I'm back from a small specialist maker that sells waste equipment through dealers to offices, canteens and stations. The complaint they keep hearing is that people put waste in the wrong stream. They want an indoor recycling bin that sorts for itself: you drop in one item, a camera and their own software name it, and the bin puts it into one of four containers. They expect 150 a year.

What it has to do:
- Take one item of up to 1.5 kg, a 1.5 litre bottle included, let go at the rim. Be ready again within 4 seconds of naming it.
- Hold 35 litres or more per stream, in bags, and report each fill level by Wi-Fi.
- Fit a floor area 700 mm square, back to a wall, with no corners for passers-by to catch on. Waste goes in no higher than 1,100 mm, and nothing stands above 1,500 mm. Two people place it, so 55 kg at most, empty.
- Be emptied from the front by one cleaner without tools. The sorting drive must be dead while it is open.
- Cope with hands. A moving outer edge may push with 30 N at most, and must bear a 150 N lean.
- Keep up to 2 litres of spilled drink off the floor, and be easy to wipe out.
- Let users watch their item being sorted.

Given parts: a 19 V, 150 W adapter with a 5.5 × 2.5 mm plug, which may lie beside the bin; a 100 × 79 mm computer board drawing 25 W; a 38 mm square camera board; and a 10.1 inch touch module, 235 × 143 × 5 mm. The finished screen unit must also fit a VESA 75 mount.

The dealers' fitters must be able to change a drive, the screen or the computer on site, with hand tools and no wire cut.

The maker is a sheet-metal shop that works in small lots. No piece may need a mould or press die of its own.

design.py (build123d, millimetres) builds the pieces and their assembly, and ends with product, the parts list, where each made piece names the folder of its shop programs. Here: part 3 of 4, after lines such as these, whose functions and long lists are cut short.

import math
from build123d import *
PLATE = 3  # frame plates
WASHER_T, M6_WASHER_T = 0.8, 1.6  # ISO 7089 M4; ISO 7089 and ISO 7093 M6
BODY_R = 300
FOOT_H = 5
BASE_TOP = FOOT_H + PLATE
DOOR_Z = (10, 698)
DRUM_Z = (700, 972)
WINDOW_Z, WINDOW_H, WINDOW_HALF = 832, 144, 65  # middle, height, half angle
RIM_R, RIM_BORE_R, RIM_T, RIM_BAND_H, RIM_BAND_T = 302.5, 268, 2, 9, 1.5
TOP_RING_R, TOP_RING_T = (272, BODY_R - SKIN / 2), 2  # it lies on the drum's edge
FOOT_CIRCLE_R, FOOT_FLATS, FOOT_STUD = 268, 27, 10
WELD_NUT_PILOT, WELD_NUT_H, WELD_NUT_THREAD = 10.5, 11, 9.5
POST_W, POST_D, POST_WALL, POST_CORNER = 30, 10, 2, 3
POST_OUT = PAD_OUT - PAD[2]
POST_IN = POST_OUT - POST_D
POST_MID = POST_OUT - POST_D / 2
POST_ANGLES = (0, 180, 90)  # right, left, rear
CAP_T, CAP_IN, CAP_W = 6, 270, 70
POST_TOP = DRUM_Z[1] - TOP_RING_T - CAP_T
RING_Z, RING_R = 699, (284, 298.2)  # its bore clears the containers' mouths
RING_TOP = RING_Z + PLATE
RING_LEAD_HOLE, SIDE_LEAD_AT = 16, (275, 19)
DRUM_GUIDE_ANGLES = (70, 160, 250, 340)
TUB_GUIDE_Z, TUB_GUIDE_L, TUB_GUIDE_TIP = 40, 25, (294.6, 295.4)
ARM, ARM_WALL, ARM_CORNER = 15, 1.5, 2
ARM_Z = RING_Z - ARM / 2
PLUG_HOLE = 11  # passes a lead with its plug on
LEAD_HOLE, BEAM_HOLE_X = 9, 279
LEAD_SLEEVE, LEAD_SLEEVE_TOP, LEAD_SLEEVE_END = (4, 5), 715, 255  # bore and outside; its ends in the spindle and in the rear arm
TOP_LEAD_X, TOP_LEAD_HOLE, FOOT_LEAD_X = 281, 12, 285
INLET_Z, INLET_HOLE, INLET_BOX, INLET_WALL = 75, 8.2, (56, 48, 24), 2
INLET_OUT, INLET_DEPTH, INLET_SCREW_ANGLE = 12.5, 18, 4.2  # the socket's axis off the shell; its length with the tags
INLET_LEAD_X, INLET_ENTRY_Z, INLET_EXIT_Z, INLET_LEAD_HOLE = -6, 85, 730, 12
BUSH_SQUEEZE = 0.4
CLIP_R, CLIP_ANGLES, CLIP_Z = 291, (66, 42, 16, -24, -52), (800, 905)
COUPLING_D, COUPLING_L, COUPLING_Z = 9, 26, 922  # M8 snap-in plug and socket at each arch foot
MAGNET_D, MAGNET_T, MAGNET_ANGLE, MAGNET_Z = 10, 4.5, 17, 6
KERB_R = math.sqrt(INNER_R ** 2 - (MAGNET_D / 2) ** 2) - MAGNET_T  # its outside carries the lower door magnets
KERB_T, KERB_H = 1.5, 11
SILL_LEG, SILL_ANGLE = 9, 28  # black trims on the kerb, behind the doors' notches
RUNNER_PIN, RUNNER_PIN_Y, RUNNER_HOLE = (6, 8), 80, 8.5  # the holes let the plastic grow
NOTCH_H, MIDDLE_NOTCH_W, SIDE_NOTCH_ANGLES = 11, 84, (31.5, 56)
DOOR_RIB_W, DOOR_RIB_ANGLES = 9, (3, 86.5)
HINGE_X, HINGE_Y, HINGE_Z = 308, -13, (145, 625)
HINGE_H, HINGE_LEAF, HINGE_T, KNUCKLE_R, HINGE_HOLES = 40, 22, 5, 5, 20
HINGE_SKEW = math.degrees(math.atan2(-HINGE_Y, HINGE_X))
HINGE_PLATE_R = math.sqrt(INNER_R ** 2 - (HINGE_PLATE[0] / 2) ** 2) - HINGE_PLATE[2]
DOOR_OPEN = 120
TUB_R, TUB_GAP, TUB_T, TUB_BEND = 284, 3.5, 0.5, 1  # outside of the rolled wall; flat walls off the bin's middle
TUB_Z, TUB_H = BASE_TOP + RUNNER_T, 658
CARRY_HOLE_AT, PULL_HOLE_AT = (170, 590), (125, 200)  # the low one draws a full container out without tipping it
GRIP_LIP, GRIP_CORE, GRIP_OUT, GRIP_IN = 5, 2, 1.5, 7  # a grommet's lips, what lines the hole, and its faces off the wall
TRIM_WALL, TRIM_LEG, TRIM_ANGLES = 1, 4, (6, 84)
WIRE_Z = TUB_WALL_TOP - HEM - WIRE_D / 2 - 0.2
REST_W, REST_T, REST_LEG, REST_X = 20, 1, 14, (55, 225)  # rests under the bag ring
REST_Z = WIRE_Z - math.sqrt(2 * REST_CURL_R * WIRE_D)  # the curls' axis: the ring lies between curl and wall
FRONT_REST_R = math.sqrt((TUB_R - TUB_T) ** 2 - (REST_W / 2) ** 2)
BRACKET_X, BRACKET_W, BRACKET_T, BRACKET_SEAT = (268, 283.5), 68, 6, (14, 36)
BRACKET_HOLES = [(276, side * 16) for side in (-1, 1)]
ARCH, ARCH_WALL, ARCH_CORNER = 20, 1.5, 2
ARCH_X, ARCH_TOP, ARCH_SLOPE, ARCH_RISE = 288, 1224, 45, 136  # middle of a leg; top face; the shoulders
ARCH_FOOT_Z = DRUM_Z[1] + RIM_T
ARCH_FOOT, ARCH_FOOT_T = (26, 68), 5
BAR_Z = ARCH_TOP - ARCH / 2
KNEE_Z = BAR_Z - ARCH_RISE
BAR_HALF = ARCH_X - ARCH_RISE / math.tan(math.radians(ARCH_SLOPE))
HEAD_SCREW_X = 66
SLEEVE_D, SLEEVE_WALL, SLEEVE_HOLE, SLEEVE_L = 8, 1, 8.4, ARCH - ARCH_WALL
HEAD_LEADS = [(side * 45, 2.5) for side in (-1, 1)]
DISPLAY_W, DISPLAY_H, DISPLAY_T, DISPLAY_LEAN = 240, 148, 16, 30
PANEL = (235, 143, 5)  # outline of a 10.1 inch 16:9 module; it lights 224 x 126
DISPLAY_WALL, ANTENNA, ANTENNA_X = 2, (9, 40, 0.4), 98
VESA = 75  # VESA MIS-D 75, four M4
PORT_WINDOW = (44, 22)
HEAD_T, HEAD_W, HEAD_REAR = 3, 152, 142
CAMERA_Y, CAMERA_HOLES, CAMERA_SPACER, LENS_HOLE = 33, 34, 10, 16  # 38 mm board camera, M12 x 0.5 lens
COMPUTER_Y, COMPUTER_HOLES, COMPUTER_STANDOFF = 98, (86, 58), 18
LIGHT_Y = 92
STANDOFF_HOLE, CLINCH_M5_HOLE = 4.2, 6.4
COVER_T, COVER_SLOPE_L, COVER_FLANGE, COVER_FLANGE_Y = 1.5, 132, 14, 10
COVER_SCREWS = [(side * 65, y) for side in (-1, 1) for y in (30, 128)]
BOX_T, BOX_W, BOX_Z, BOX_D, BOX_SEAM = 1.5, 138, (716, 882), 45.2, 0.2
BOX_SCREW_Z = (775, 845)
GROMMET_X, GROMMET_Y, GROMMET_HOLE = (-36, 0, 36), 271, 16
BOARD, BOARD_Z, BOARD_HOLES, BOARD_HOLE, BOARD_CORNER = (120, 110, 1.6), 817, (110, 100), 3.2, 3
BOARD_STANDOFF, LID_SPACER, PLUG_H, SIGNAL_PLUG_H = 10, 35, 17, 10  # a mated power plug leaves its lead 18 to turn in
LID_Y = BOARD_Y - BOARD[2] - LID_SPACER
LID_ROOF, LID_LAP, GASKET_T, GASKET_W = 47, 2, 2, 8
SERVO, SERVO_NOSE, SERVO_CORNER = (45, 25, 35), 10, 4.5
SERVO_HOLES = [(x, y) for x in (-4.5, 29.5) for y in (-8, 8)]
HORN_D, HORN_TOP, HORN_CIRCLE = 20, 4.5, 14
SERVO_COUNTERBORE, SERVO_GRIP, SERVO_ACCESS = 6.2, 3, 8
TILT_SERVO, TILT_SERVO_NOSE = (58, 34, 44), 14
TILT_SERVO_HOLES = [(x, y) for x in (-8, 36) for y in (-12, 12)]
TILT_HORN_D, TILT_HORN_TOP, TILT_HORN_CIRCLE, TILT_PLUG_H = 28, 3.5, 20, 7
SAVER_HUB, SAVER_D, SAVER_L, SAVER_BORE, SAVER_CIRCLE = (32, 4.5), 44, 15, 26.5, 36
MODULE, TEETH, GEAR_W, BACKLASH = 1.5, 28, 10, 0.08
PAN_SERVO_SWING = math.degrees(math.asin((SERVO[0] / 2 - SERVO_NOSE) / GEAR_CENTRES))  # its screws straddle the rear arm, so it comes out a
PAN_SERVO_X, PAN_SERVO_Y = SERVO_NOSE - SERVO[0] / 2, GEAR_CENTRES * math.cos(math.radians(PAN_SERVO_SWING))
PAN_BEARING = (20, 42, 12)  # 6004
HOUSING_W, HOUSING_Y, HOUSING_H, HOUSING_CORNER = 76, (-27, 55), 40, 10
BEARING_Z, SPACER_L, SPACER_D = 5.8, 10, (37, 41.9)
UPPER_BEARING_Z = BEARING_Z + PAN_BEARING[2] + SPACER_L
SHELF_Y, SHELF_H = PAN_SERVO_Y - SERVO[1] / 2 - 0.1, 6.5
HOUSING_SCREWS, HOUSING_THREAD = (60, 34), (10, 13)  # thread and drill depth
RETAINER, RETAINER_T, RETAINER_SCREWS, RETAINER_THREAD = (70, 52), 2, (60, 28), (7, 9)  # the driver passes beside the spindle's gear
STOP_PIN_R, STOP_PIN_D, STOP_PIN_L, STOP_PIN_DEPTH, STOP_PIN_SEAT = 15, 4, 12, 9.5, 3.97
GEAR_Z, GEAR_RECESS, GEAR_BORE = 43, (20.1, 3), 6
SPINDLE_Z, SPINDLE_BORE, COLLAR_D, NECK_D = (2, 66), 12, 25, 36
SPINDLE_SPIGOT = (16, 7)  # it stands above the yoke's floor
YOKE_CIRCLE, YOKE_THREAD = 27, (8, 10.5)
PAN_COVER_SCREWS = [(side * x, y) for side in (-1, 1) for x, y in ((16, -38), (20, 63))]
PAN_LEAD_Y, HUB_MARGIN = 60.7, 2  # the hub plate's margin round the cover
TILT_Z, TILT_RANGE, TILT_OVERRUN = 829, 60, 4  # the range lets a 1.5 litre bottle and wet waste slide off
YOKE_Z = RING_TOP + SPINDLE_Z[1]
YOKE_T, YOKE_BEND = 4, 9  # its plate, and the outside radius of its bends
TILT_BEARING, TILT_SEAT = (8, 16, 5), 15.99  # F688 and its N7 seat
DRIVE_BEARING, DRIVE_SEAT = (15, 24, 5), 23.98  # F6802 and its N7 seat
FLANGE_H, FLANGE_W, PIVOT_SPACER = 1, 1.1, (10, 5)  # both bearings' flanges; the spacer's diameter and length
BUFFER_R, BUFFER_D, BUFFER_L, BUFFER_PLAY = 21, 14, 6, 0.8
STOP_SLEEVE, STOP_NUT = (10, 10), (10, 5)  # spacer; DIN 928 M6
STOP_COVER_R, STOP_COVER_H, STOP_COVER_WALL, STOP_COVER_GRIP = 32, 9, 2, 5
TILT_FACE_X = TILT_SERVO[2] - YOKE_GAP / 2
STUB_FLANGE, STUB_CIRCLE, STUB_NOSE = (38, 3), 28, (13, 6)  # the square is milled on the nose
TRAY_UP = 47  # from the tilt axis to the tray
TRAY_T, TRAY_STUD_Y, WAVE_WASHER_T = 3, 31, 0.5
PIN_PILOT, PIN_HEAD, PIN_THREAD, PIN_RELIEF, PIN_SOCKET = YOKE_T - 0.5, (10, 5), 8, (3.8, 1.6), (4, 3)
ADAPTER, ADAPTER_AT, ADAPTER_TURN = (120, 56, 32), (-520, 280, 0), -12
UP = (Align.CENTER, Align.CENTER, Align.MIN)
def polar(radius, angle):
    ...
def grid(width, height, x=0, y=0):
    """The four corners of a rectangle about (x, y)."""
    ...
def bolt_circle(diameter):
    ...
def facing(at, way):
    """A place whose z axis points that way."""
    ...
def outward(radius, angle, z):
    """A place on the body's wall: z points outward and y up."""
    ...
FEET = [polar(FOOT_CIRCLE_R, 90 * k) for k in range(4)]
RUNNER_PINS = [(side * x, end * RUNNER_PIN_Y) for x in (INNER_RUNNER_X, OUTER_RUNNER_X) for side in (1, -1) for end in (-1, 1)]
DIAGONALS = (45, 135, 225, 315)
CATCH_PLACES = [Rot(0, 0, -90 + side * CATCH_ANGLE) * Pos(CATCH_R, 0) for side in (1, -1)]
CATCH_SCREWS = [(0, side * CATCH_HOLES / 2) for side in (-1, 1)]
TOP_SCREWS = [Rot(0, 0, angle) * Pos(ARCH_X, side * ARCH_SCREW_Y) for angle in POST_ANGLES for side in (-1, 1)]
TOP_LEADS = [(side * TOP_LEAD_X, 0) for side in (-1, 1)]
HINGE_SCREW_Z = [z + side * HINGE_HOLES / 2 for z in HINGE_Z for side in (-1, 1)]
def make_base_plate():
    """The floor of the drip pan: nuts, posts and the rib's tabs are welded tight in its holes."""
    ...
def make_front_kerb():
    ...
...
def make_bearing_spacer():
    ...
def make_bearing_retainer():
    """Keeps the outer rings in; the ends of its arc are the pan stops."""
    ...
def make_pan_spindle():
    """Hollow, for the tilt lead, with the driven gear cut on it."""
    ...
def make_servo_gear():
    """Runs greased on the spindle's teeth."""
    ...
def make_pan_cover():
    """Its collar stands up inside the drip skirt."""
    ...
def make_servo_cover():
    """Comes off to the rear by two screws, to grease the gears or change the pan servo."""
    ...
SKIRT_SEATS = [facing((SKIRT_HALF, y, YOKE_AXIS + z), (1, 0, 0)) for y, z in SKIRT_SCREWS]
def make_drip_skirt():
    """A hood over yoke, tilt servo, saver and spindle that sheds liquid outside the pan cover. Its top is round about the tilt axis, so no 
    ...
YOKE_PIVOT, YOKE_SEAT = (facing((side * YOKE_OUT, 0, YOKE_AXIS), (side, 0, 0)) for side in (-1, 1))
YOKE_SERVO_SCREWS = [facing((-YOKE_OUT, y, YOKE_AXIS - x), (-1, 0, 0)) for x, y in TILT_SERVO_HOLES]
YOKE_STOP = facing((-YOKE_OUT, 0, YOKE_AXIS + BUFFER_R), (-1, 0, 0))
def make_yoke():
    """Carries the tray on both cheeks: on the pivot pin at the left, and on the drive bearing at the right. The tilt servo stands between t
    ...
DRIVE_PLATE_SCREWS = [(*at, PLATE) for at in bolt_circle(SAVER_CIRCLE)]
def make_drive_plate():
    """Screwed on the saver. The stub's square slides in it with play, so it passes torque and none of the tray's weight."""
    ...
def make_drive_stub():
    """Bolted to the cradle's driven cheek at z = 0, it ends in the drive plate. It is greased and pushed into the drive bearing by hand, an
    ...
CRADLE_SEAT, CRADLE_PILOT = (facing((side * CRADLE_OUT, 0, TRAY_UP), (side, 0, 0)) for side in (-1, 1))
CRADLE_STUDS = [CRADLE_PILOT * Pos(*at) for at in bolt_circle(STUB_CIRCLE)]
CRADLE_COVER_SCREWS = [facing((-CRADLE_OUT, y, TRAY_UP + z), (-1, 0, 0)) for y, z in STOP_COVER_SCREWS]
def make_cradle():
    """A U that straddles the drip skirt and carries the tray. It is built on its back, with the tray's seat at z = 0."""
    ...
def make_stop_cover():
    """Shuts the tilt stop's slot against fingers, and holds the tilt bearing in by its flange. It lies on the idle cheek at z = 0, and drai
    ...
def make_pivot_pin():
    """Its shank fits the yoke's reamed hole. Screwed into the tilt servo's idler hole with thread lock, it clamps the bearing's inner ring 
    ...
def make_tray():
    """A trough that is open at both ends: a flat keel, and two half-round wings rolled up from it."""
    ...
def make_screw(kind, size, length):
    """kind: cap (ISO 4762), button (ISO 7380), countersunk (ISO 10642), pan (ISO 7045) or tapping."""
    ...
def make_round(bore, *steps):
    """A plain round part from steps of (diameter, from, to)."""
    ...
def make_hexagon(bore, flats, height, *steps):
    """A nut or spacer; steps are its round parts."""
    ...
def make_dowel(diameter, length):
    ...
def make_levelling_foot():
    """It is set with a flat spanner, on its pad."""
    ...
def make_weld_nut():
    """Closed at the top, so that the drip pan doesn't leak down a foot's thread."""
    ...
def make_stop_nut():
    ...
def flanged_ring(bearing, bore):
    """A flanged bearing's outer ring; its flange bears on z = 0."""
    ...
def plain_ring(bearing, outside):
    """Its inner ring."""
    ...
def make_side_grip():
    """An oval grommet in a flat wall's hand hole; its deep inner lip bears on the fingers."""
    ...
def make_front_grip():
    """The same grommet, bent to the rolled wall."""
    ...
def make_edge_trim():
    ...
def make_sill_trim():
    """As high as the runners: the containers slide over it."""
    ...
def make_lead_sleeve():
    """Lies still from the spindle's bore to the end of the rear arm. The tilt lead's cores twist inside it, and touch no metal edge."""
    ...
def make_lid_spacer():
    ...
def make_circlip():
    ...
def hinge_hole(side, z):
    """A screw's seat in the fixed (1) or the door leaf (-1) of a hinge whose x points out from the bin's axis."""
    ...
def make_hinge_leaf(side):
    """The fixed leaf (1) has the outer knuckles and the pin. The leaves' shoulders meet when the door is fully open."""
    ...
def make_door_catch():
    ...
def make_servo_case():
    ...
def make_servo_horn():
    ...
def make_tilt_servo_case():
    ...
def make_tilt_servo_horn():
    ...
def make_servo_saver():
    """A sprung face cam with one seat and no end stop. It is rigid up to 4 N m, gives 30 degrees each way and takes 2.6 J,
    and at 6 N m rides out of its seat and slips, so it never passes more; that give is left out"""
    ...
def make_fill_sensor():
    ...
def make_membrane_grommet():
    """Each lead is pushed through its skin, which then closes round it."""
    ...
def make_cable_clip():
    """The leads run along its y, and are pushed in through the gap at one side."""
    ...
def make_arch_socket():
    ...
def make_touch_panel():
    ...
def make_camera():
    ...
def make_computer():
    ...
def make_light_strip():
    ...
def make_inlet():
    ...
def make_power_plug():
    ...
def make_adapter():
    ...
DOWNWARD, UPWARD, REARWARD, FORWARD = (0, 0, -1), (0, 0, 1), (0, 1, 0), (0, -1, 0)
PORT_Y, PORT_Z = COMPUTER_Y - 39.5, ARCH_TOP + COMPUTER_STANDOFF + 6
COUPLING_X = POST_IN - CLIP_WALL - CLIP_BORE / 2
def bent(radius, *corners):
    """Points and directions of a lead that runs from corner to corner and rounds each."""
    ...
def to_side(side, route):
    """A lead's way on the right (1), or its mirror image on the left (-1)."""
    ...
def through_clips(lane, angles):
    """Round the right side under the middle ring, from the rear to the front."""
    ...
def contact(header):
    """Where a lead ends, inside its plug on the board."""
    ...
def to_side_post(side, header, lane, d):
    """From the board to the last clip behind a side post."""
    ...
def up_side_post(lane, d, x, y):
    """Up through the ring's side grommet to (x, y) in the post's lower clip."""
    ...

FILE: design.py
def sensor_lead(side, name, lane):
    end = 1 if lane == "rear" else -1
    tail = Pos(0, 0, POST_TOP) * SENSOR_PLACES[end < 0] * facing((9, 0, 4.5), (1, 0, 0))
    turn = (tail * Pos(0, 0, 7)).position
    return (to_side_post(side, f"{lane} {name}", lane, 2.5)
            + to_side(side, up_side_post(lane, 2.5, POST_IN - 2.5, end * 3.2) + [((COUPLING_X, end * 22, CLIP_Z[0] + 60), (0, end * 0.5, 0.87))]
                      + bent(7.75, turn - Vector(0, 0, 15), turn, tail.position)))


def door_lead(side, name):
    catch = Pos(0, 0, ARM_Z) * CATCH_PLACES[0] * facing((0, 22, 0), FORWARD)
    return (to_side_post(side, f"{name} door", "door", 2.5)
            + to_side(side, [((BEAM_HOLE_X + 2, y, ARM_Z), FORWARD) for y in (ARM, -ARM)] + through_clips("door", CLIP_ANGLES[3:]) + [(catch.position, catch.z_axis.direction)]))


def on_display(x, z):
    return (Pos(0, 0, ARCH_TOP) * DISPLAY_BACK * Pos(x, 0, z)).position


def display_lead(x, port_x, port_z=PORT_Z):
    """From the display's driver board to the computer's edge."""
    return bent(12, on_display(x, DISPLAY_T - PANEL[2] - 7), on_display(x, -22), (port_x, PORT_Y - 16, port_z), (port_x, PORT_Y, port_z))


def antenna_lead():
    x, z = PORT_WINDOW[0] / 2 - 3, DISPLAY_WALL + 1
    return bent(4, on_display(ANTENNA_X - ANTENNA[0] / 2, z), on_display(x, z), on_display(x, -22), (24, PORT_Y - 12, PORT_Z - 3), (24, PORT_Y, PORT_Z - 3))


def lead(d, route, *others):
    """A cable on the frame; others: (body, route) where it goes on over a joint."""
    steps = [(body, at, way) for body, part in (("frame", route), *others) for at, way in part]
    return {"d": d, "finish": "black rubber", "through": [[body, [round(v, 2) for v in at], [round(v, 3) for v in way]] for body, at, way in steps]}


if __name__ == "__main__":
    hub, head = Pos(0, 0, RING_TOP), Pos(0, 0, ARCH_TOP)
    display = head * DISPLAY_BACK
    box = Pos(0, POST_IN, BOX_MID) * Plane.XZ.location
    flip = Rot(180, 0, 0)
    sides = [Rot(0, 0, angle) for angle in POST_ANGLES[:2]]
    tubs = [Rot(0, 0, angle - 45) * Pos(0, 0, TUB_Z) for angle in DIAGONALS]  # rear right, rear left, front left, front right
    runners = [Pos(0, 0, BASE_TOP) * side for side in sides]
    sills = [Pos(0, 0, BASE_TOP + KERB_H) * Rot(0, 0, side * sum(SIDE_NOTCH_ANGLES) / 2 - 90 - SILL_ANGLE / 2) for side in (-1, 0, 1)]
    ridges = [outward(RIDGE_SPANS[name][0], angle, RIDGE_AXIS_Z) for name, angle in zip(("side", "side", "rear", "front"), (*POST_ANGLES, -90))]
    liners = [Rot(0, 0, side * sum(DOOR_RIB_ANGLES) / 2 - 90) * Pos(0, 0, sum(HINGE_Z) / 2) for side in (1, -1)]
    rests = [tub * wall for tub in tubs for wall in (outward(FRONT_REST_R, 45, REST_Z) * Rot(0, 180, 0),
                                                     *[Pos(x, TUB_GAP + TUB_T) * outward(0, 90, REST_Z) for x in REST_X],
                                                     *[Pos(TUB_GAP + TUB_T, y) * outward(0, 0, REST_Z) for y in REST_X])]
    hinges = [turn * Pos(HINGE_X, HINGE_Y, way * z) * Rot(0, 0, -HINGE_SKEW) for turn, way in ((Rot(0, 0, 0), 1), (Rot(0, 180, 0), -1)) for z in HINGE_Z]
    hinge_seats = {side: [hinge * hinge_hole(side, end * HINGE_HOLES / 2) for hinge in hinges for end in (-1, 1)] for side in (1, -1)}
    brackets = [side * Pos(0, 0, POST_TOP) for side in sides]
    sensors = [bracket * place for bracket in brackets for place in SENSOR_PLACES]
    pads = [outward(POST_OUT, angle, z) for angle in POST_ANGLES for z in HINGE_Z]
    drum_guides = [Rot(0, 0, angle) * Pos(RING_R[1], PLATE / 2, RING_TOP) * Plane.XZ.location for angle in DRUM_GUIDE_ANGLES]
    clips = ([Rot(0, 0, 90 - side * (90 - angle)) * Pos(CLIP_R, 0, RING_Z) * Rot(0, 180, 0) for side in (1, -1) for angle in CLIP_ANGLES]
             + [outward(POST_IN, angle, z) * Rot(0, 180, 0) for angle in POST_ANGLES[:2] for z in CLIP_Z])
    couplings = [side * Pos(COUPLING_X, 0, COUPLING_Z) for side in sides]
    top_seats = [Pos(0, 0, ARCH_FOOT_Z + (ARCH_FOOT_T if k < 4 else PLATE)) * place for k, place in enumerate(TOP_SCREWS)]  # on the arch feet and the wall bracket
    catches = [Pos(0, 0, RING_Z) * place for place in CATCH_PLACES]
    magnets = [outward(KERB_R, side * MAGNET_ANGLE - 90, BASE_TOP + MAGNET_Z) for side in (1, -1)]
    hinge_plates = [outward(HINGE_PLATE_R, side * (90 - 2 * HINGE_SKEW) - 90, z) for side in (1, -1) for z in HINGE_Z]
    side_grips = [tub * wall for tub in tubs for x, z in (CARRY_HOLE_AT, PULL_HOLE_AT)
                  for wall in (Pos(TUB_GAP, x, z) * Plane.YZ.location, Pos(x, TUB_GAP, z) * Rot(-90, 0, 0))]
    shell_seats = [outward(BODY_R, POST_ANGLES[2], z) for z in HINGE_SCREW_Z]
    box_seats = [box * Pos(0, z - BOX_MID, BOX_T) for z in BOX_SCREW_Z]
    nut_seats = [Pos(0, side * TRAY_STUD_Y, TILT_Z + TRAY_UP - PLATE) * flip for side in (-1, 1)]
    pan_servo = hub * Pos(PAN_SERVO_X, PAN_SERVO_Y, SHELF_H + SERVO[2])
    pan_horn = pan_servo * Rot(0, 0, 180 / TEETH + 2 * PAN_SERVO_SWING)
    servo_gear = pan_horn * Pos(0, 0, HORN_TOP - GEAR_RECESS[1])
    yoke = Pos(0, 0, YOKE_Z)
    tilt_servo = Plane(origin=(TILT_FACE_X, 0, TILT_Z), x_dir=DOWNWARD, z_dir=(1, 0, 0)).location
    saver = tilt_servo * Pos(0, 0, TILT_HORN_TOP)
    drive_plate = saver * Pos(0, 0, SAVER_L)
    cradle = Pos(0, 0, TILT_Z + TRAY_UP) * flip
    tilt_bearing, drive_bearing, pivot, stop = cradle * CRADLE_SEAT, yoke * YOKE_SEAT, yoke * YOKE_PIVOT, yoke * YOKE_STOP
    stop_cover = Plane(origin=tilt_bearing.position, x_dir=REARWARD, z_dir=(-1, 0, 0)).location
    inlet = Plane(origin=(0, BODY_R + INLET_OUT, INLET_Z - INLET_BOX[1] / 2), x_dir=REARWARD, z_dir=DOWNWARD).location
    adapter = Pos(*ADAPTER_AT) * Rot(0, 0, ADAPTER_TURN)
    bearing_levels = (BEARING_Z, UPPER_BEARING_Z)
    beam_leads = [facing((side * BEAM_HOLE_X, end * ARM / 2, ARM_Z), (0, end, 0)) for side in (1, -1) for end in (1, -1)]
    plug_leads = [*[Pos(0, y, RING_Z) for y in (PAN_LEAD_Y, GROMMET_Y)], *[head * Pos(*at, HEAD_T) for at in HEAD_LEADS]]
    ring_leads = [Pos(side * x, y, RING_Z) for x, y in ((GROMMET_X[-1], GROMMET_Y), SIDE_LEAD_AT) for side in (1, -1)]

    side_post, post_cap, inner_runner, outer_runner = make_side_post(), make_post_cap(), make_inner_runner(), make_outer_runner()
    arch_foot, arch_leg, arch_shoulder, arch_sleeve = make_arch_foot(), make_arch_leg(), make_arch_shoulder(), make_arch_sleeve()
    tub_floor, tub_sides, tub_front, bag_ring = make_container_floor(), make_container_sides(), make_container_front(), make_bag_ring()
    sensor_bracket, fill_sensor, door_catch, door_rib = make_sensor_bracket(), make_fill_sensor(), make_door_catch(), make_door_rib()
    fixed_leaf, door_leaf = make_hinge_leaf(1), make_hinge_leaf(-1)
    hinge_guard, door_guard = make_hinge_guard(1), make_hinge_guard(-1)
    post_pad, container_guide, drum_guide, cable_clip = make_post_pad(), make_container_guide(), make_drum_guide(), make_cable_clip()
    arch_socket, arch_plug = make_arch_socket(), make_round(0, (6.5, -7, 0), (COUPLING_D, 0, COUPLING_L))
    wide_washer = make_round(6.4, (18, 0, M6_WASHER_T))
    weld_nut, runner_pin = make_weld_nut(), make_round(0, (RUNNER_PIN[0] + 1.5, 0, 0.8), (RUNNER_PIN[0], 0, RUNNER_PIN[1]))
    rear_kerb, sill_trim, side_ridge, door_liner = make_rear_kerb(), make_sill_trim(), make_side_ridge(), make_door_liner()
    foot, magnet, hinge_plate = make_levelling_foot(), make_round(0, (MAGNET_D, 0, MAGNET_T)), make_hinge_plate()
    stub_stud, stub_nut = make_round(0, (3, 0, 12)), make_hexagon(3, 5.5, 2.4, (5.2, 2.4, 4))
    side_grip, front_grip, edge_trim, ring_rest = make_side_grip(), make_front_grip(), make_edge_trim(), make_ring_rest()
    washer, wave_washer, thumb_nut = make_round(4.3, (9, 0, WASHER_T)), make_round(4.3, (9, 0, WAVE_WASHER_T)), make_round(4, (8, 0, 5.2), (16, 5.2, 9.2))
    inner_ring, outer_ring = make_round(PAN_BEARING[0], (27, 0, PAN_BEARING[2])), make_round(27.5, (PAN_BEARING[1], 0, PAN_BEARING[2]))
    grommet = make_membrane_grommet()

    ring_grommet = make_round(13, (17.5, -1, 0), (RING_LEAD_HOLE, 0, PLATE), (20, PLATE, PLATE + 2))
    lead_bush = make_round(7.8, (LEAD_HOLE + BUSH_SQUEEZE, -4.5, 0), (10.4, 0, 1))
    plug_bush = make_round(9.6, (PLUG_HOLE + BUSH_SQUEEZE, -4.5, 0), (13, 0, PLATE))
    beam_bush = make_round(LEAD_SLEEVE[1] + 0.1, (PLUG_HOLE + BUSH_SQUEEZE, -2.5, 0), (13, 0, PLATE))
    foot_bush = make_round(9.6, (PLUG_HOLE + BUSH_SQUEEZE, 0, ARCH_FOOT_T))
    cap_bush = make_round(7.8, (PLUG_HOLE + BUSH_SQUEEZE, -CAP_T, 0), (9.6, 0, TOP_RING_T + RIM_T))
    exit_bush, inlet_bush = (make_round(10.2, (INLET_LEAD_HOLE + BUSH_SQUEEZE, -POST_WALL - wall, 0), (15, 0, 1)) for wall in (BOX_T, BODY_R - POST_OUT))
    spindle_bush = make_round(3, (SPINDLE_BORE + 3 * BUSH_SQUEEZE, -6, 0), (15, 0, 1))
    board_standoff, computer_standoff = make_round(3, (STANDOFF_HOLE, 0, BOARD_STANDOFF)), make_round(2.5, (STANDOFF_HOLE, 0, COMPUTER_STANDOFF))
    lid_spacer, insert, stud = make_lid_spacer(), make_round(4, (5, -6, 0)), make_round(0, (4, 0, 15))
    clinch_nut, cover_nut = make_round(5, (CLINCH_M5_HOLE, -0.9, 0), (8.7, 0, 2)), make_round(3, (STANDOFF_HOLE, -0.9, 0), (6.3, 0, 1.5))
    m2x6, m25x6 = make_screw("pan", 2, 6), make_screw("pan", 2.5, 6)
    m3x6, m3x8, m3x10, m4x8, m4x10, m4x12 = (make_screw("button", *size) for size in ((3, 6), (3, 8), (3, 10), (4, 8), (4, 10), (4, 12)))
    m5x25, m6x16, m6x25 = (make_screw("button", *size) for size in ((5, 25), (6, 16), (6, 25)))
    cap_m3x8, cap_m5x12 = make_screw("cap", 3, 8), make_screw("cap", 5, 12)
    flat_m3x8, flat_m4x10, flat_m4x12 = (make_screw("countersunk", *size) for size in ((3, 8), (4, 10), (4, 12)))
    tapping_22, tapping_29 = (make_screw("tapping", *size) for size in ((2.2, 9.5), (2.9, 13)))

    assembly = Compound(children=[
        Pos(0, 0, FOOT_H) * make_base_plate(),  # Base plate-1
        Pos(-PLATE / 2, 0, BASE_TOP) * Plane.YZ.location * make_guide_rib(),  # Guide rib-1
        *[Pos(*at, BASE_TOP) * weld_nut for at in FEET],  # Weld nut
        *[Pos(*at, 0) * foot for at in FEET],  # Levelling foot
        *[side * Pos(POST_MID, 0, FOOT_H) * side_post for side in sides],  # Side post
        Rot(0, 0, POST_ANGLES[2]) * Pos(POST_MID, 0, FOOT_H) * make_rear_post(),  # Rear post-1
        Pos(0, 0, BASE_TOP) * make_front_kerb(),  # Front kerb-1
        *[Pos(0, 0, BASE_TOP) * Rot(0, 0, angle) * rear_kerb for angle in (0, 90)],  # Rear kerb
        *[place * sill_trim for place in sills],  # Sill trim
        *[place * post_pad for place in pads],  # Post pad
        *[Pos(0, 0, TUB_GUIDE_Z) * Rot(0, turn, 0) * container_guide for turn in (0, 180)],  # Container guide
        *[Rot(0, 0, angle) * Pos(0, 0, POST_TOP) * post_cap for angle in POST_ANGLES],  # Post cap
        Pos(0, 0, ARM_Z) * Plane.YZ.location * make_cross_beam(),  # Cross beam-1
        Pos(0, -ARM / 2, ARM_Z) * Plane.XZ.location * make_front_arm(),  # Front arm-1
        Pos(0, ARM / 2, ARM_Z) * Rot(0, 0, 180) * Plane.XZ.location * make_rear_arm(),  # Rear arm-1
        Pos(0, 0, RING_Z) * make_middle_ring(),  # Middle ring-1
        *[place * drum_guide for place in drum_guides],  # Drum guide
        Pos(0, 0, RING_Z) * make_hub_plate(),  # Hub plate-1
        *[place * side_ridge for place in ridges[:2]],  # Side ridge
        ridges[2] * make_rear_ridge(),  # Rear ridge-1
        ridges[3] * make_front_ridge(),  # Front ridge-1
        *[place * inner_runner for place in runners],  # Inner runner
        *[place * outer_runner for place in runners],  # Outer runner
        *[Pos(*at, BASE_TOP) * runner_pin for at in RUNNER_PINS],  # Runner pin
        *[place * magnet for place in magnets],  # Door magnet
        *[place * door_catch for place in catches],  # Door catch
        *[place * Pos(*at, PLATE) * m3x8 for place in catches for at in CATCH_SCREWS],  # Catch screw
        *[place * sensor_bracket for place in brackets],  # Sensor bracket
        *[place * Pos(*at, -BRACKET_T) * flip * m4x10 for place in brackets for at in BRACKET_HOLES],  # Bracket screw
        *[place * fill_sensor for place in sensors],  # Fill sensor
        *[place * Pos(*at, 2) * tapping_22 for place in sensors for at in SENSOR_SCREWS],  # Sensor screw

        hub * make_pan_housing(),  # Pan housing-1
        *[Pos(*at, RING_Z) * flip * cap_m5x12 for at in grid(*HOUSING_SCREWS)],  # Housing screw
        *[hub * Pos(0, 0, z) * outer_ring for z in bearing_levels],  # Pan bearing outer ring
        *[hub * Pos(0, 0, z) * inner_ring for z in bearing_levels],  # Pan bearing inner ring
        hub * Pos(0, 0, UPPER_BEARING_Z - SPACER_L) * make_bearing_spacer(),  # Bearing spacer-1
        hub * Pos(0, 0, HOUSING_H) * make_bearing_retainer(),  # Bearing retainer-1
        *[hub * Pos(*at, HOUSING_H + RETAINER_T) * m3x8 for at in grid(*RETAINER_SCREWS)],  # Retainer screw with thread lock
        hub * make_pan_spindle(),  # Pan spindle-1
        hub * Pos(0, 0, GROOVE_Z + 0.05) * make_circlip(),  # Circlip-1
        hub * Pos(0, -STOP_PIN_R, GEAR_Z + STOP_PIN_DEPTH - STOP_PIN_L) * make_dowel(STOP_PIN_D, STOP_PIN_L),  # Pan stop pin-1
        pan_servo * make_servo_case(),  # Servo case-1
        pan_horn * make_servo_horn(),  # Servo horn-1
        *[pan_servo * Pos(*at, -SERVO[2] - SERVO_GRIP) * flip * cap_m3x8 for at in SERVO_HOLES],  # Servo screw with thread lock
        servo_gear * make_servo_gear(),  # Servo gear-1
        *[servo_gear * Pos(*at, GEAR_W) * m3x10 for at in bolt_circle(HORN_CIRCLE)],  # Gear screw with thread lock
        hub * make_pan_cover(),  # Pan cover-1
        hub * make_servo_cover(),  # Servo cover-1
        *[Pos(*at, RING_Z) * flip * tapping_29 for at in PAN_COVER_SCREWS],  # Pan cover screw

        yoke * make_yoke(),  # Yoke-1
        stop * Pos(0, 0, -YOKE_T) * flip * make_stop_nut(),  # Stop nut-1
        *[yoke * Pos(*at, YOKE_T) * m4x10 for at in bolt_circle(YOKE_CIRCLE)],  # Yoke screw with thread lock
        yoke * Pos(0, 0, SPINDLE_SPIGOT[1]) * spindle_bush,  # Spindle bush-1
        tilt_servo * make_tilt_servo_case(),  # Tilt servo case-1
        tilt_servo * make_tilt_servo_horn(),  # Tilt servo horn-1
        *[yoke * place * flat_m3x8 for place in YOKE_SERVO_SCREWS],  # Tilt servo screw with thread lock
        yoke * make_drip_skirt(),  # Drip skirt-1
        *[yoke * place * flat_m3x8 for place in SKIRT_SEATS],  # Skirt screw
        saver * make_servo_saver(),  # Servo saver-1
        *[saver * Pos(*at, PLATE) * m3x6 for at in bolt_circle(TILT_HORN_CIRCLE)],  # Horn screw with thread lock
        drive_plate * make_drive_plate(),  # Drive plate-1
        *[drive_plate * Pos(*at) * flat_m3x8 for at in DRIVE_PLATE_SCREWS],  # Saver screw with thread lock
        drive_bearing * flanged_ring(DRIVE_BEARING, 18.4),  # Drive bearing outer ring-1
        drive_bearing * plain_ring(DRIVE_BEARING, 17.9),  # Drive bearing inner ring-1
        cradle * make_cradle(),  # Cradle-1
        cradle * CRADLE_PILOT * flip * make_drive_stub(),  # Drive stub-1
        *[cradle * place * Pos(0, 0, -PLATE) * stub_stud for place in CRADLE_STUDS],  # Stub stud
        *[cradle * place * Pos(0, 0, STUB_FLANGE[1]) * stub_nut for place in CRADLE_STUDS],  # Stub nut
        tilt_bearing * flanged_ring(TILT_BEARING, 11.1),  # Tilt bearing outer ring-1
        tilt_bearing * plain_ring(TILT_BEARING, 10.6),  # Tilt bearing inner ring-1
        pivot * make_round(TILT_BEARING[0] + 0.1, (PIVOT_SPACER[0], 0, PIVOT_SPACER[1])),  # Pivot spacer-1
        pivot * Pos(0, 0, -PIN_PILOT) * make_pivot_pin(),  # Pivot pin-1
        stop * make_round(6.4, (STOP_SLEEVE[0], 0, STOP_SLEEVE[1])),  # Stop sleeve-1
        stop * make_round(STOP_SLEEVE[0] - BUSH_SQUEEZE, (BUFFER_D, STOP_SLEEVE[1] - BUFFER_L, STOP_SLEEVE[1])),  # Tilt buffer-1
        stop * Pos(0, 0, STOP_SLEEVE[1]) * make_round(6.4, (12, 0, M6_WASHER_T)),  # Stop washer-1
        stop * Pos(0, 0, STOP_SLEEVE[1] + M6_WASHER_T) * m6x25,  # Tilt stop pin-1
        stop_cover * make_stop_cover(),  # Stop cover-1
        *[cradle * place * Pos(0, 0, STOP_COVER_GRIP) * m3x8 for place in CRADLE_COVER_SCREWS],  # Stop cover screw
        Pos(0, 0, TILT_Z + TRAY_UP) * make_tray(),  # Tray-1
        *[Pos(0, side * TRAY_STUD_Y, TILT_Z + TRAY_UP + TRAY_T) * flip * stud for side in (-1, 1)],  # Tray stud
        *[place * wave_washer for place in nut_seats],  # Wave washer
        *[place * Pos(0, 0, WAVE_WASHER_T) * thumb_nut for place in nut_seats],  # Thumb nut

        box * make_controller_box(),  # Controller box-1
        *[place * washer for place in box_seats],  # Box washer
        *[place * Pos(0, 0, WASHER_T) * m4x12 for place in box_seats],  # Box screw
        *[Pos(x, GROMMET_Y, BOX_Z[0]) * grommet for x in GROMMET_X],  # Grommet
        *[box * Pos(*at) * board_standoff for at in BOARD_POSTS],  # Board standoff
        box * Pos(0, BOARD_Z - BOX_MID, BOARD_STANDOFF) * make_controller_board(),  # Controller board-1
        *[box * Pos(*at, BOARD_STANDOFF + BOARD[2]) * lid_spacer for at in BOARD_POSTS],  # Lid spacer
        box * Pos(0, 0, POST_IN - LID_Y) * make_controller_lid(),  # Controller lid-1
        box * Pos(0, 0, POST_IN - LID_Y - GASKET_T) * make_lid_gasket(),  # Lid gasket-1
        *[box * Pos(*at, POST_IN - LID_Y + BOX_T) * m3x6 for at in BOARD_POSTS],  # Lid screw

        *[place * lead_bush for place in beam_leads],  # Lead bush
        *[place * plug_bush for place in plug_leads],  # Plug bush
        Pos(0, 0, RING_Z) * beam_bush,  # Beam bush-1
        make_lead_sleeve(),  # Lead sleeve-1
        *[place * ring_grommet for place in ring_leads],  # Ring grommet
        *[place * cable_clip for place in clips],  # Cable clip
        *[place * arch_socket for place in couplings],  # Arch socket
        *[place * arch_plug for place in couplings],  # Arch plug
        *[Pos(*at, POST_TOP + CAP_T) * cap_bush for at in TOP_LEADS[::-1]],  # Cap bush
        outward(BODY_R, POST_ANGLES[2], INLET_ENTRY_Z) * inlet_bush,  # Inlet bush-1
        box * Pos(INLET_LEAD_X, INLET_EXIT_Z - BOX_MID, BOX_T) * exit_bush,  # Exit bush-1

        Pos(0, 0, DOOR_Z[0]) * make_rear_shell(),  # Rear shell-1
        *[place * washer for place in shell_seats],  # Shell washer
        *[place * Pos(0, 0, WASHER_T) * m4x8 for place in shell_seats],  # Shell screw
        make_inlet_box(),  # Inlet box-1
        *[place * tapping_29 for place in INLET_SCREWS],  # Inlet screw
        inlet * make_inlet(),  # Power inlet-1
        inlet * Pos(0, 0, -INLET_WALL) * flip * make_hexagon(8, 13, 4),  # Inlet nut-1
        inlet * Pos(0, 0, 2) * make_power_plug(),  # Power plug-1
        adapter * make_adapter(),  # Power adapter-1
        Pos(0, 0, DOOR_Z[0]) * make_right_door(),  # Right door-1
        Pos(0, 0, DOOR_Z[0]) * make_left_door(),  # Left door-1
        *[place * hinge_plate for place in hinge_plates],  # Hinge plate
        *[Pos(0, 0, z) * Rot(0, turn, 0) * Pos(0, 0, -PLATE / 2) * door_rib for turn in (0, 180) for z in HINGE_Z],  # Door rib
        *[place * door_liner for place in liners],  # Door liner
        *[place * fixed_leaf for place in hinges],  # Hinge fixed leaf
        *[place * door_leaf for place in hinges],  # Hinge door leaf
        *[place * hinge_guard for place in hinges],  # Hinge guard
        *[place * door_guard for place in hinges],  # Door guard
        *[place * flat_m4x12 for place in hinge_seats[1]],  # Hinge screw
        *[place * flat_m4x10 for place in hinge_seats[-1]],  # Door screw

        Pos(0, 0, DRUM_Z[0]) * make_drum(),  # Drum-1
        Pos(0, 0, WINDOW_Z) * make_window(),  # Window-1
        Pos(0, 0, DRUM_Z[1] - TOP_RING_T) * make_top_ring(),  # Top ring-1
        Pos(0, 0, DRUM_Z[1]) * make_rim_ring(),  # Rim ring-1
        Pos(0, 0, DRUM_Z[1] - RIM_BAND_H) * make_rim_band(),  # Rim band-1
        *[side * Pos(ARCH_X, 0, ARCH_FOOT_Z) * arch_foot for side in sides],  # Arch foot
        *[side * Pos(FOOT_LEAD_X, 0, ARCH_FOOT_Z) * foot_bush for side in sides],  # Foot bush
        *[side * Pos(ARCH_X, 0, ARCH_FOOT_Z + ARCH_FOOT_T) * arch_leg for side in sides],  # Arch leg
        *[side * Pos(ARCH_X, 0, KNEE_Z) * Rot(0, -ARCH_SLOPE, 0) * arch_shoulder for side in sides],  # Arch shoulder
        Pos(BAR_HALF, 0, BAR_Z) * Rot(0, -90, 0) * make_arch_bar(),  # Arch bar-1
        *[head * Pos(side * HEAD_SCREW_X, 0, -SLEEVE_L) * arch_sleeve for side in (-1, 1)],  # Arch sleeve
        Pos(0, 0, ARCH_FOOT_Z) * make_wall_bracket(),  # Wall bracket-1
        *[place * wide_washer for place in top_seats],  # Top washer
        *[place * Pos(0, 0, M6_WASHER_T) * m6x16 for place in top_seats],  # Top screw

        head * make_head_bracket(),  # Head bracket-1
        *[head * Pos(side * HEAD_SCREW_X, 0, HEAD_T) * clinch_nut for side in (-1, 1)],  # Head nut
        *[head * Pos(side * HEAD_SCREW_X, 0, -ARCH) * flip * m5x25 for side in (-1, 1)],  # Head screw
        display * make_display_case(),  # Display case-1
        *[display * Pos(*at) * flip * insert for at in grid(VESA, VESA)],  # Display insert
        display * Pos(ANTENNA_X, 0, DISPLAY_WALL) * Box(*ANTENNA, align=UP),  # Antenna-1
        display * Pos(0, 0, DISPLAY_T) * make_touch_panel(),  # Touch panel-1
        *[display * Pos(*at, -HEAD_T) * flip * m4x8 for at in grid(VESA, VESA)],  # Display screw
        head * Pos(0, CAMERA_Y, HEAD_T) * make_camera(),  # Camera-1
        *[head * Pos(*at) * flip * m2x6 for at in CAMERA_POSTS],  # Camera screw
        head * Pos(0, LIGHT_Y) * make_light_strip(),  # Light strip-1
        *[head * Pos(*at) * computer_standoff for at in COMPUTER_POSTS],  # Computer standoff
        head * Pos(0, COMPUTER_Y, COMPUTER_STANDOFF) * make_computer(),  # Computer-1
        *[head * Pos(*at, COMPUTER_STANDOFF + 1.6) * m25x6 for at in COMPUTER_POSTS],  # Computer screw
        head * Pos(0, 0, HEAD_T) * make_computer_cover(),  # Computer cover-1
        *[head * Pos(*at, HEAD_T + COVER_T) * cover_nut for at in COVER_SCREWS],  # Cover nut
        *[head * Pos(*at) * flip * m3x6 for at in COVER_SCREWS],  # Cover screw

        *[tub * tub_floor for tub in tubs],  # Container floor
        *[tub * tub_sides for tub in tubs],  # Container sides
        *[tub * tub_front for tub in tubs],  # Container front
        *[place * ring_rest for place in rests],  # Ring rest
        *[place * side_grip for place in side_grips],  # Side grip
        *[tub * front_grip for tub in tubs],  # Front grip
        *[tub * Pos(0, 0, TUB_H) * Rot(0, 0, TRIM_ANGLES[0]) * edge_trim for tub in tubs],  # Edge trim
        *[tub * Pos(0, 0, WIRE_Z) * bag_ring for tub in tubs],  # Bag ring
    ])

    def copies(name, *numbers):
        """copies("Pin", 3) is Pin-1 to Pin-3; copies("Pin", 2, 3) is Pin-2 and Pin-3."""
        first, last = numbers if len(numbers) > 1 else (1, *numbers)
        return [f"{name}-{k}" for k in range(first, last + 1)]

    def made(material, finish, *names):
        return {name: {"folder": name.lower().replace(" ", "_"), "material": material, "finish": finish} for name in names}

    def bought(what, *names, **more):
        return {name: {"bought": what, **more} for name in names}

    def stainless(what, *names):
        return bought(what, *names, finish="stainless steel", material="stainless steel 304")

    def thread(male, d, pitch, start, end, at=(0, 0)):
        return {"male": male, "d": d, "pitch": pitch, "from": [*at, start], "to": [*at, end]}

    def put(names, way=UPWARD, travel=60):
        return {"put": [names] if isinstance(names, str) else names, "from": [round(v, 4) for v in way], "travel": travel}

    def bring(names, *path):
        return {"put": names, "path": path}

    def group(name, *steps):
        return {"group": name, "steps": list(steps)}

    def joined(kind, names, other):
        return [[name, other, kind] for name in names]

    def axis_of(place):
        return tuple(place.z_axis.direction)

    def door_group(name, k):
        """A door with its ribs, liner and hinges; k is the number of its first hinge."""
        out = axis_of(hinge_plates[k])
        inward = (-math.copysign(1, out[0]), 1, 0)
        return group(name.lower(), {"put": [f"{name}-1"]},
                     *[step for n in (k, k + 1) for step in (group(f"rib {n}", {"put": [f"Door rib-{n}"]}, put(f"Hinge plate-{n}", out, 15)), put(f"@rib {n}", inward, 30))],
                     put(f"Door liner-{(k + 1) // 2}", inward, 30),
                     *[put([f"Hinge fixed leaf-{n}", f"Hinge door leaf-{n}"], out, 30) for n in (k, k + 1)], put(copies("Door screw", 2 * k - 1, 2 * k + 2), out, 20))

    def tub_group(k):
        """A container with its ring rests, grips and trim."""
        return group(tub_names[k - 1], {"put": [f"Container sides-{k}"]}, put(f"Container front-{k}", DOWNWARD, TUB_H), put(f"Container floor-{k}", DOWNWARD, 20),
                     *[put(f"Ring rest-{n}", axis_of(rests[n - 1]), 8) for n in range(5 * k - 4, 5 * k + 1)],
                     *[put(f"Side grip-{n}", axis_of(side_grips[n - 1]), 5) for n in range(4 * k - 3, 4 * k + 1)],
                     put(f"Front grip-{k}", (*polar(-1, DIAGONALS[k - 1]), 0), 8), put(f"Edge trim-{k}", travel=10))

    right, left = (1, 0, 0), (-1, 0, 0)
    posts = [*copies("Side post", 2), "Rear post-1"]
    kerbs = ["Front kerb-1", *copies("Rear kerb", 2)]
    behind_display = tuple(-v for v in axis_of(display))
    tub_names = ["rear right container", "rear left container", "front left container", "front right container"]
    tub_homes = [round(POST_IN - TUB_R - TUB_T, 2)] * 2 + [2 * (TUB_GAP - GRIP_OUT)] * 2
    tub_stops = [["Container sides-1", "Rear post-1"], ["Container sides-2", "Rear post-1"], ["Side grip-10", "Side grip-5"], ["Side grip-13", "Side grip-2"]]
    tub_pieces = ("Container floor", "Container sides", "Container front", "Front grip", "Edge trim", "Bag ring")
    doors_open = {"right door": DOOR_OPEN, "left door": DOOR_OPEN}
    servo = "bus servo 12 V, 4.9 N m stall, 1.6 N m rated, steel gears 345:1, 12-bit magnetic absolute encoder"
    tilt_servo_name = "bus servo 12 to 24 V, 10 N m stall (2.8 A at 19 V), 3.3 N m rated, steel gears 270:1, 12-bit magnetic absolute encoder"
    hinge = "hinge 40 x 44, black die-cast zinc, with 120 degree stop"
    pan_bearing_name = "sealed ball bearing 6004-2RS 20 x 42 x 12"
    tilt_bearing_name = "flanged ball bearing F688-2RS 8 x 16 x 5"
    drive_bearing_name = "flanged ball bearing F6802-2RS 15 x 24 x 5"
    tilt_socket = (tilt_servo * Pos(TILT_SERVO[0] - TILT_SERVO_NOSE + TILT_PLUG_H, 0, -TILT_FACE_X)).position
    plug_tail = (inlet * Pos(0, -22, 10)).position
    adapter_tail = (adapter * Pos(ADAPTER[0] / 2 + 22, 0, ADAPTER[2] / 2)).position
    inlet_tail = (inlet * Pos(0, 0, -INLET_DEPTH)).position
    inlet_plug = contact("inlet")

    product = {
        "name": "AI sorting recycling bin with pan-tilt tray",
        "yearly": 150,
        "pieces": {
            **made("stainless steel 304", "stainless steel", "Base plate", "Guide rib", "Side post", "Rear post", "Post cap", "Cross beam", "Front arm", "Rear arm",
                   "Middle ring", "Hub plate", "Post pad", "Container guide", "Drum guide", "Bearing retainer", "Yoke", "Arch sleeve",
                   "Front kerb", "Rear kerb", "Front ridge", "Side ridge", "Rear ridge", "Drive plate", "Wall bracket",
                   "Container floor", "Container sides", "Container front", "Ring rest"),
            **made("stainless steel 430", "brushed stainless steel", "Rear shell", "Right door", "Left door", "Hinge plate", "Door rib", "Drum", "Top ring"),
            **made("stainless steel 430", "stainless steel", "Door liner"),
            **made("aluminium 5052-H32", "black paint", "Tray"),  # the coat is black PTFE
            **made("stainless steel 303", "stainless steel", "Pan spindle", "Drive stub"),
            **made("mild steel S235", "black paint", "Rim ring", "Rim band"),
            **made("mild steel S235", "dark grey paint", "Arch foot", "Arch leg", "Arch shoulder", "Arch bar"),
            **made("aluminium 5052-H32", "black anodised aluminium", "Head bracket", "Computer cover", "Controller box", "Controller lid", "Cradle"),
            **made("aluminium 6061-T6", "black anodised aluminium", "Pan housing"),
            **made("aluminium 6061-T6", "aluminium", "Bearing spacer"),
            **made("PA12", "black plastic", "Display case", "Sensor bracket", "Pan cover", "Servo cover", "Drip skirt", "Stop cover", "Inlet box",
                   "Hinge guard", "Door guard"),
            **made("foam", "black rubber", "Lid gasket"),
            **made("PP", "black plastic", "Inner runner", "Outer runner"),
            **made("brass C360", "brass", "Servo gear"),
            **made("PC", "#101216 clear", "Window"),
            **made("FR4", "green plastic", "Controller board"),
            "Bag ring": {"folder": "bag_ring", "material": "stainless steel 304", "finish": "stainless steel", "flexible": True},
            "Pivot pin": {"folder": "pivot_pin", "material": "stainless steel 303", "finish": "stainless steel", "threads": [thread(True, 5, 0.8, -PIN_RELIEF[1], -PIN_THREAD)]},

            **bought(servo, "Servo case", finish="black plastic", material="aluminium", grams=70, threads=[thread(False, 3, 0.5, -SERVO[2], 6 - SERVO[2], at) for at in SERVO_HOLES]),
            **bought(servo, "Servo horn", finish="aluminium", material="aluminium", grams=5, threads=[thread(False, 3, 0.5, HORN_TOP, 0.5, at) for at in bolt_circle(HORN_CIRCLE)]),

            **bought(tilt_servo_name, "Tilt servo case", finish="black plastic", material="aluminium", grams=155,
                     threads=[thread(False, 3, 0.5, -TILT_SERVO[2], 6 - TILT_SERVO[2], at) for at in TILT_SERVO_HOLES] + [thread(False, 5, 0.8, -TILT_SERVO[2], 9 - TILT_SERVO[2])]),
            **bought(tilt_servo_name, "Tilt servo horn", finish="aluminium", material="aluminium", grams=10,
                     threads=[thread(False, 3, 0.5, TILT_HORN_TOP, 0.5, at) for at in bolt_circle(TILT_HORN_CIRCLE)]),
            **bought("servo saver, a cam-type overload coupling 44 x 15 with one seat and no end stop: rigid to 4 N m, gives 30 degrees each way, slips at 6 N m", "Servo saver",
                     finish="black anodised aluminium", material="aluminium", grams=55, threads=[thread(False, 3, 0.5, SAVER_L, SAVER_L - 7, at) for at in bolt_circle(SAVER_CIRCLE)]),
            **bought(pan_bearing_name, "Pan bearing outer ring", finish="steel", material="bearing steel", grams=45),
            **bought(pan_bearing_name, "Pan bearing inner ring", finish="steel", material="bearing steel", grams=24),
            **bought(tilt_bearing_name, "Tilt bearing outer ring", finish="steel", material="bearing steel", grams=3),
            **bought(tilt_bearing_name, "Tilt bearing inner ring", finish="steel", material="bearing steel", grams=1.5),
            **bought(drive_bearing_name, "Drive bearing outer ring", finish="steel", material="bearing steel", grams=5.5),
            **bought(drive_bearing_name, "Drive bearing inner ring", finish="steel", material="bearing steel", grams=2.5),
            **bought("spacer 8.1 x 10 x 5, stainless", "Pivot spacer", finish="stainless steel", material="stainless steel 304", grams=1),
            **bought("spacer 6.4 x 10 x 10, stainless", "Stop sleeve", finish="stainless steel", material="stainless steel 304", grams=3.7),
            **bought("circlip DIN 471 20 x 1.2", "Circlip", finish="blackened steel", material="spring steel", grams=1.4, flexible=True),
            **bought("buffer sleeve 9.6 x 14 x 6, urethane rubber 90 Shore A", "Tilt buffer", finish="black rubber", material="rubber", grams=0.6),
            **bought(hinge, "Hinge fixed leaf", "Hinge door leaf", finish="black paint", material="zinc", grams=35),
            **bought("magnetic door catch 20 N with reed switch 24 V 0.5 A", "Door catch", finish="black plastic", material="PA6", grams=20, threads=[thread(False, 3, 0.5, 0, -7, at) for at in CATCH_SCREWS]),
            **bought("time-of-flight distance sensor VL53L1X, potted behind a cover glass, IP65, 3.3 V, I2C", "Fill sensor", finish="black plastic", material="PC", grams=4),
            **bought("10.1 inch full HD touch display module 235 x 143, 12 V 6 W, HDMI and USB", "Touch panel", finish="#1b2238 plastic", material="glass", grams=330),
            **bought("8 MP camera module 38 x 38 on spacers, M12 lens 100 degrees, CSI", "Camera", finish="black plastic", material="FR4", grams=18, threads=[thread(False, 2, 0.4, 0, 6, at) for at in grid(CAMERA_HOLES, CAMERA_HOLES)]),
            **bought("GPU computer module on carrier with Wi-Fi card, heat sink and fan, 19 V 25 W", "Computer", finish="dark grey plastic", material="aluminium", grams=175),
            **bought("Wi-Fi film antenna 40 x 9, 2.4 and 5 GHz, self-adhesive", "Antenna", finish="black plastic", material="PET", grams=1),
            **bought("LED light strip with diffuser, 12 V 2 W, self-adhesive", "Light strip", finish="white plastic", material="PC", grams=10),
            **bought("power adapter 19 V 150 W, class II", "Power adapter", finish="black plastic", material="PC", grams=420),
            **bought("angled DC plug 5.5 x 2.5, moulded on the adapter's lead", "Power plug", finish="black plastic", material="PVC", grams=8),
            **bought("DC panel socket 5.5 x 2.5, 8 A", "Power inlet", finish="nickel", material="brass", grams=4, threads=[thread(True, 8, 1, 0, -7)]),
            **bought("levelling foot M8 x 10, hexagon pad 27", "Levelling foot", finish="black plastic", material="stainless steel", grams=20, threads=[thread(True, 8, 1.25, FOOT_H, FOOT_H + FOOT_STUD)]),
            **bought("closed-end weld nut M8 x 11, stainless", "Weld nut", finish="stainless steel", material="stainless steel 304", grams=10, threads=[thread(False, 8, 1.25, -0.9, WELD_NUT_THREAD)]),
            **bought("square weld nut DIN 928 M6, stainless", "Stop nut", finish="stainless steel", material="stainless steel 304", grams=3, threads=[thread(False, 6, 1, 0, STOP_NUT[1])]),
            **bought("weld pin ISO 13918 UT 6 x 8, stainless", "Runner pin", finish="stainless steel", material="stainless steel 304", grams=1.9),
            **bought("rigid PVC edge trim 3.5 x 10, a clip for 1.5 mm sheet, 145 long", "Sill trim", finish="black plastic", material="PVC", grams=4, flexible=True),
            **bought("polyurethane cable sleeving 4 x 5, 275 long", "Lead sleeve", finish="black rubber", material="TPU", grams=2.4),
            **bought("push-in rubber bush 5.1 x 11, flanged and ribbed", "Beam bush", finish="black rubber", material="rubber", grams=0.6),
            **bought("rubber membrane grommet 16 x 1.5, sealing round the leads pushed through it", "Grommet", finish="black rubber", material="rubber", grams=1),
            **bought("rubber grommet 13 x 16 x 3", "Ring grommet", finish="black rubber", material="rubber", grams=1),
            **bought("push-in rubber bush 7.8 x 9, flanged and ribbed", "Lead bush", finish="black rubber", material="rubber", grams=0.2),
            **bought("slit push-in rubber bush 9.6 x 11, flanged and ribbed", "Plug bush", finish="black rubber", material="rubber", grams=0.2),
            **bought("slit push-in rubber cable sleeve 7.8 x 11, 10 long, stepped and ribbed", "Cap bush", finish="black rubber", material="rubber", grams=0.6),
            **bought("slit rubber cable sleeve 9.6 x 11, 5 long, ribbed", "Foot bush", finish="black rubber", material="rubber", grams=0.2),
            **bought("push-in rubber bush 10.2 x 12, 3.5 long, flanged and ribbed", "Exit bush", finish="black rubber", material="rubber", grams=0.3),
            **bought("push-in rubber bush 10.2 x 12, 5.3 long, flanged and ribbed", "Inlet bush", finish="black rubber", material="rubber", grams=0.3),
            **bought("slit rubber sealing plug 12 for a 3 mm lead, flanged and ribbed", "Spindle bush", finish="black rubber", material="rubber", grams=1),
            **bought("self-adhesive cable clip, 9 x 9 inside", "Cable clip", finish="black plastic", material="PA6", grams=0.4),
            **bought("M8 snap-in socket, 5 poles 3 A, moulded on its lead", "Arch socket", finish="black plastic", material="TPU", grams=3),
            **bought("M8 snap-in plug, 5 poles 3 A, moulded on its lead", "Arch plug", finish="black plastic", material="TPU", grams=3),
            **bought("oval rubber grip grommet 100 x 30 for thin sheet, 9 deep", "Side grip", finish="black rubber", material="rubber", grams=16),
            **bought("oval rubber grip grommet 100 x 30 for thin sheet, 9 deep, bent to the wall", "Front grip", finish="black rubber", material="rubber", grams=16),
            **bought("rubber edge trim 2.5 x 5, a clip for thin sheet, 390 long", "Edge trim", finish="black rubber", material="rubber", grams=5),
            **bought("hexagon spacer M3 x 35, male and female", "Lid spacer", finish="nickel", material="brass", grams=7, threads=[thread(True, 3, 0.5, 0, -6), thread(False, 3, 0.5, LID_SPACER, LID_SPACER - 8)]),
            **bought("flat pot magnet 10 x 4.5, 13 N", "Door magnet", finish="nickel", material="steel", grams=2.5),
            **bought("ISO2338 4x12", "Pan stop pin"),
            **bought("wide washer ISO 7093 M6, stainless", "Top washer", finish="stainless steel", material="stainless steel 304", grams=2.8),
            **stainless("ISO7089 M4", "Box washer", "Shell washer"),
            **stainless("ISO7089 M6", "Stop washer"),
            **stainless("ISO10511 M3", "Stub nut"),
            **stainless("STUD M3x12", "Stub stud"),
            **stainless("DIN137 M4", "Wave washer"),
            **bought("ISO4035 M8x1", "Inlet nut"),
            **stainless("DIN466 M4", "Thumb nut"),
            **stainless("STUD M4x15", "Tray stud"),
            **bought("CLINCH M5", "Head nut"),
            **bought("CLINCH M3", "Cover nut"),
            **bought("INSERT M4x6", "Display insert"),
            **bought("STANDOFF M3x10", "Board standoff"),
            **bought("STANDOFF M2.5x18", "Computer standoff"),
            **stainless("ISO7045 M2x6", "Camera screw"),
            **stainless("ISO7045 M2.5x6", "Computer screw"),
            **stainless("ISO7380 M3x6", "Horn screw with thread lock", "Lid screw", "Cover screw"),
            **stainless("ISO7380 M3x8", "Catch screw", "Retainer screw with thread lock", "Stop cover screw"),
            **stainless("ISO7380 M3x10", "Gear screw with thread lock"),
            **stainless("ISO7380 M4x12", "Box screw"),
            **stainless("ISO7380 M4x8", "Display screw", "Shell screw"),
            **stainless("ISO7380 M4x10", "Yoke screw with thread lock", "Bracket screw"),
            **stainless("ISO7380 M5x25", "Head screw"),
            **stainless("ISO7380 M6x16", "Top screw"),
            **stainless("ISO7380 M6x25", "Tilt stop pin"),  # with thread lock
            **stainless("ISO4762 M3x8", "Servo screw with thread lock"),
            **stainless("ISO4762 M5x12", "Housing screw"),
            **stainless("ISO10642 M4x10", "Door screw"),
            **stainless("ISO10642 M4x12", "Hinge screw"),
            **stainless("ISO10642 M3x8", "Tilt servo screw with thread lock", "Saver screw with thread lock", "Skirt screw"),
            **stainless("TAPPING 2.2x9.5", "Sensor screw"),
            **stainless("TAPPING 2.9x13", "Pan cover screw", "Inlet screw"),
        },
        "bodies": {
            "frame": [],
            "servo gear": ["Servo horn-1", "Servo gear-1", *copies("Gear screw with thread lock", 4)],
            "yoke": ["Pan spindle-1", *copies("Pan bearing inner ring", 2), "Circlip-1", "Pan stop pin-1", "Spindle bush-1", "Yoke-1", *copies("Yoke screw with thread lock", 4),
                     "Tilt servo case-1", *copies("Tilt servo screw with thread lock", 4), "Drip skirt-1", *copies("Skirt screw", 2),
                     "Pivot pin-1", "Pivot spacer-1", "Tilt bearing inner ring-1", "Drive bearing outer ring-1",
                     "Stop nut-1", "Stop sleeve-1", "Stop washer-1", "Tilt stop pin-1", "Tilt buffer-1"],
            "tray": ["Tilt servo horn-1", "Servo saver-1", *copies("Horn screw with thread lock", 4), "Drive plate-1", *copies("Saver screw with thread lock", 4),
                     "Cradle-1", "Drive stub-1", *copies("Stub stud", 4), *copies("Stub nut", 4), "Drive bearing inner ring-1", "Stop cover-1", *copies("Stop cover screw", 2),
                     "Tilt bearing outer ring-1", "Tray-1", *copies("Tray stud", 2), *copies("Wave washer", 2), *copies("Thumb nut", 2)],
            **{name.lower(): [f"{name}-1", f"Door liner-{(k + 1) // 2}", *copies("Hinge plate", k, k + 1), *copies("Door rib", k, k + 1), *copies("Hinge door leaf", k, k + 1),
                              *copies("Door screw", 2 * k - 1, 2 * k + 2), *copies("Door guard", k, k + 1)]
               for name, k in (("Right door", 1), ("Left door", 3))},
            **{name: [f"{piece}-{k}" for piece in tub_pieces] + copies("Side grip", 4 * k - 3, 4 * k) + copies("Ring rest", 5 * k - 4, 5 * k) for k, name in enumerate(tub_names, 1)},
        },
        "joins": [
            # TIG seams of the drip pan, tight all round and tested with water; the runners' pins are stud welded, and leave no hole
            *joined("weld", ["Guide rib-1", *copies("Weld nut", 4), *posts, *kerbs, *copies("Runner pin", 8)], "Base plate-1"),
            *joined("weld", copies("Side post", 2), "Front kerb-1"), *[join for k in (1, 2) for join in joined("weld", [f"Side post-{k}", "Rear post-1"], f"Rear kerb-{k}")],
            *joined("rests", [*copies("Inner runner", 2), *copies("Outer runner", 2)], "Base plate-1"),
            *joined("clamp", copies("Sill trim", 3), "Front kerb-1"),
            # TIG welds of the frame; the ridges are stitched to the arms' corners from above, by laser
            *joined("weld", copies("Side ridge", 2), "Cross beam-1"), ["Front ridge-1", "Front arm-1", "weld"], ["Rear ridge-1", "Rear arm-1", "weld"],
            *joined("weld", [*copies("Side post", 2), "Front arm-1", "Rear arm-1", "Hub plate-1"], "Cross beam-1"),
            *joined("weld", [*posts, "Front arm-1", *copies("Drum guide", 4)], "Middle ring-1"),
            *joined("weld", ["Front arm-1", "Rear arm-1"], "Hub plate-1"),
            ["Rear arm-1", "Rear post-1", "weld"],
            *[join for k, post in enumerate(posts, 1) for join in joined("weld", [f"Post cap-{k}", *copies("Post pad", 2 * k - 1, 2 * k)], post)],
            *[[f"Container guide-{k}", f"Side post-{k}", "weld"] for k in (1, 2)],
            # TIG welds of the door ribs, drum and rim, and mitre welds of the arch
            *[[f"Door rib-{k}", f"Hinge plate-{k}", "weld"] for k in range(1, 5)],
            ["Top ring-1", "Drum-1", "weld"], ["Rim band-1", "Rim ring-1", "weld"],
            *[[f"{a}-{k}", f"{b}-{k}", "weld"] for a, b in (("Arch foot", "Arch leg"), ("Arch leg", "Arch shoulder")) for k in (1, 2)],
            *joined("weld", copies("Arch shoulder", 2), "Arch bar-1"),
            ["Stop nut-1", "Yoke-1", "weld"],  # projection welded
            # The containers' floors and laps are laser welded in one unbroken seam each, and tested with water; the rests are spot welded
            *[[f"Container {a}-{k}", f"Container {b}-{k}", "weld"] for a, b in (("sides", "floor"), ("front", "floor"), ("front", "sides")) for k in range(1, 5)],
            *[[f"Ring rest-{n}", f"Container {'front' if n % 5 == 1 else 'sides'}-{(n + 4) // 5}", "weld"] for n in range(1, 21)],
            *[[f"Bag ring-{k}", f"Container sides-{k}", "snap"] for k in range(1, 5)],
            *[[f"Side grip-{n}", f"Container sides-{(n + 3) // 4}", "snap"] for n in range(1, 17)],
            *[[f"{piece}-{k}", f"Container front-{k}", kind] for piece, kind in (("Front grip", "snap"), ("Edge trim", "clamp")) for k in range(1, 5)],
            # Structural acrylic adhesive, with a bead along both sides of each rib; the liners are bonded to skin and ribs
            *joined("glue", [*copies("Door rib", 2), "Door liner-1"], "Right door-1"), *joined("glue", [*copies("Door rib", 3, 4), "Door liner-2"], "Left door-1"),
            *[[f"Door liner-{(k + 1) // 2}", f"Door rib-{k}", "glue"] for k in range(1, 5)], *joined("glue", copies("Door magnet", 2), "Front kerb-1"),
            # Elastic acrylic foam tape; its thickness is left out
            ["Window-1", "Drum-1", "glue"], *joined("glue", ["Touch panel-1", "Antenna-1"], "Display case-1"), ["Light strip-1", "Head bracket-1", "glue"],
            *joined("glue", copies("Hinge guard", 4), "Rear shell-1"), *joined("glue", copies("Door guard", 2), "Right door-1"), *joined("glue", copies("Door guard", 3, 4), "Left door-1"),
            ["Lid gasket-1", "Controller lid-1", "glue"], *joined("glue", copies("Cable clip", 10), "Middle ring-1"),
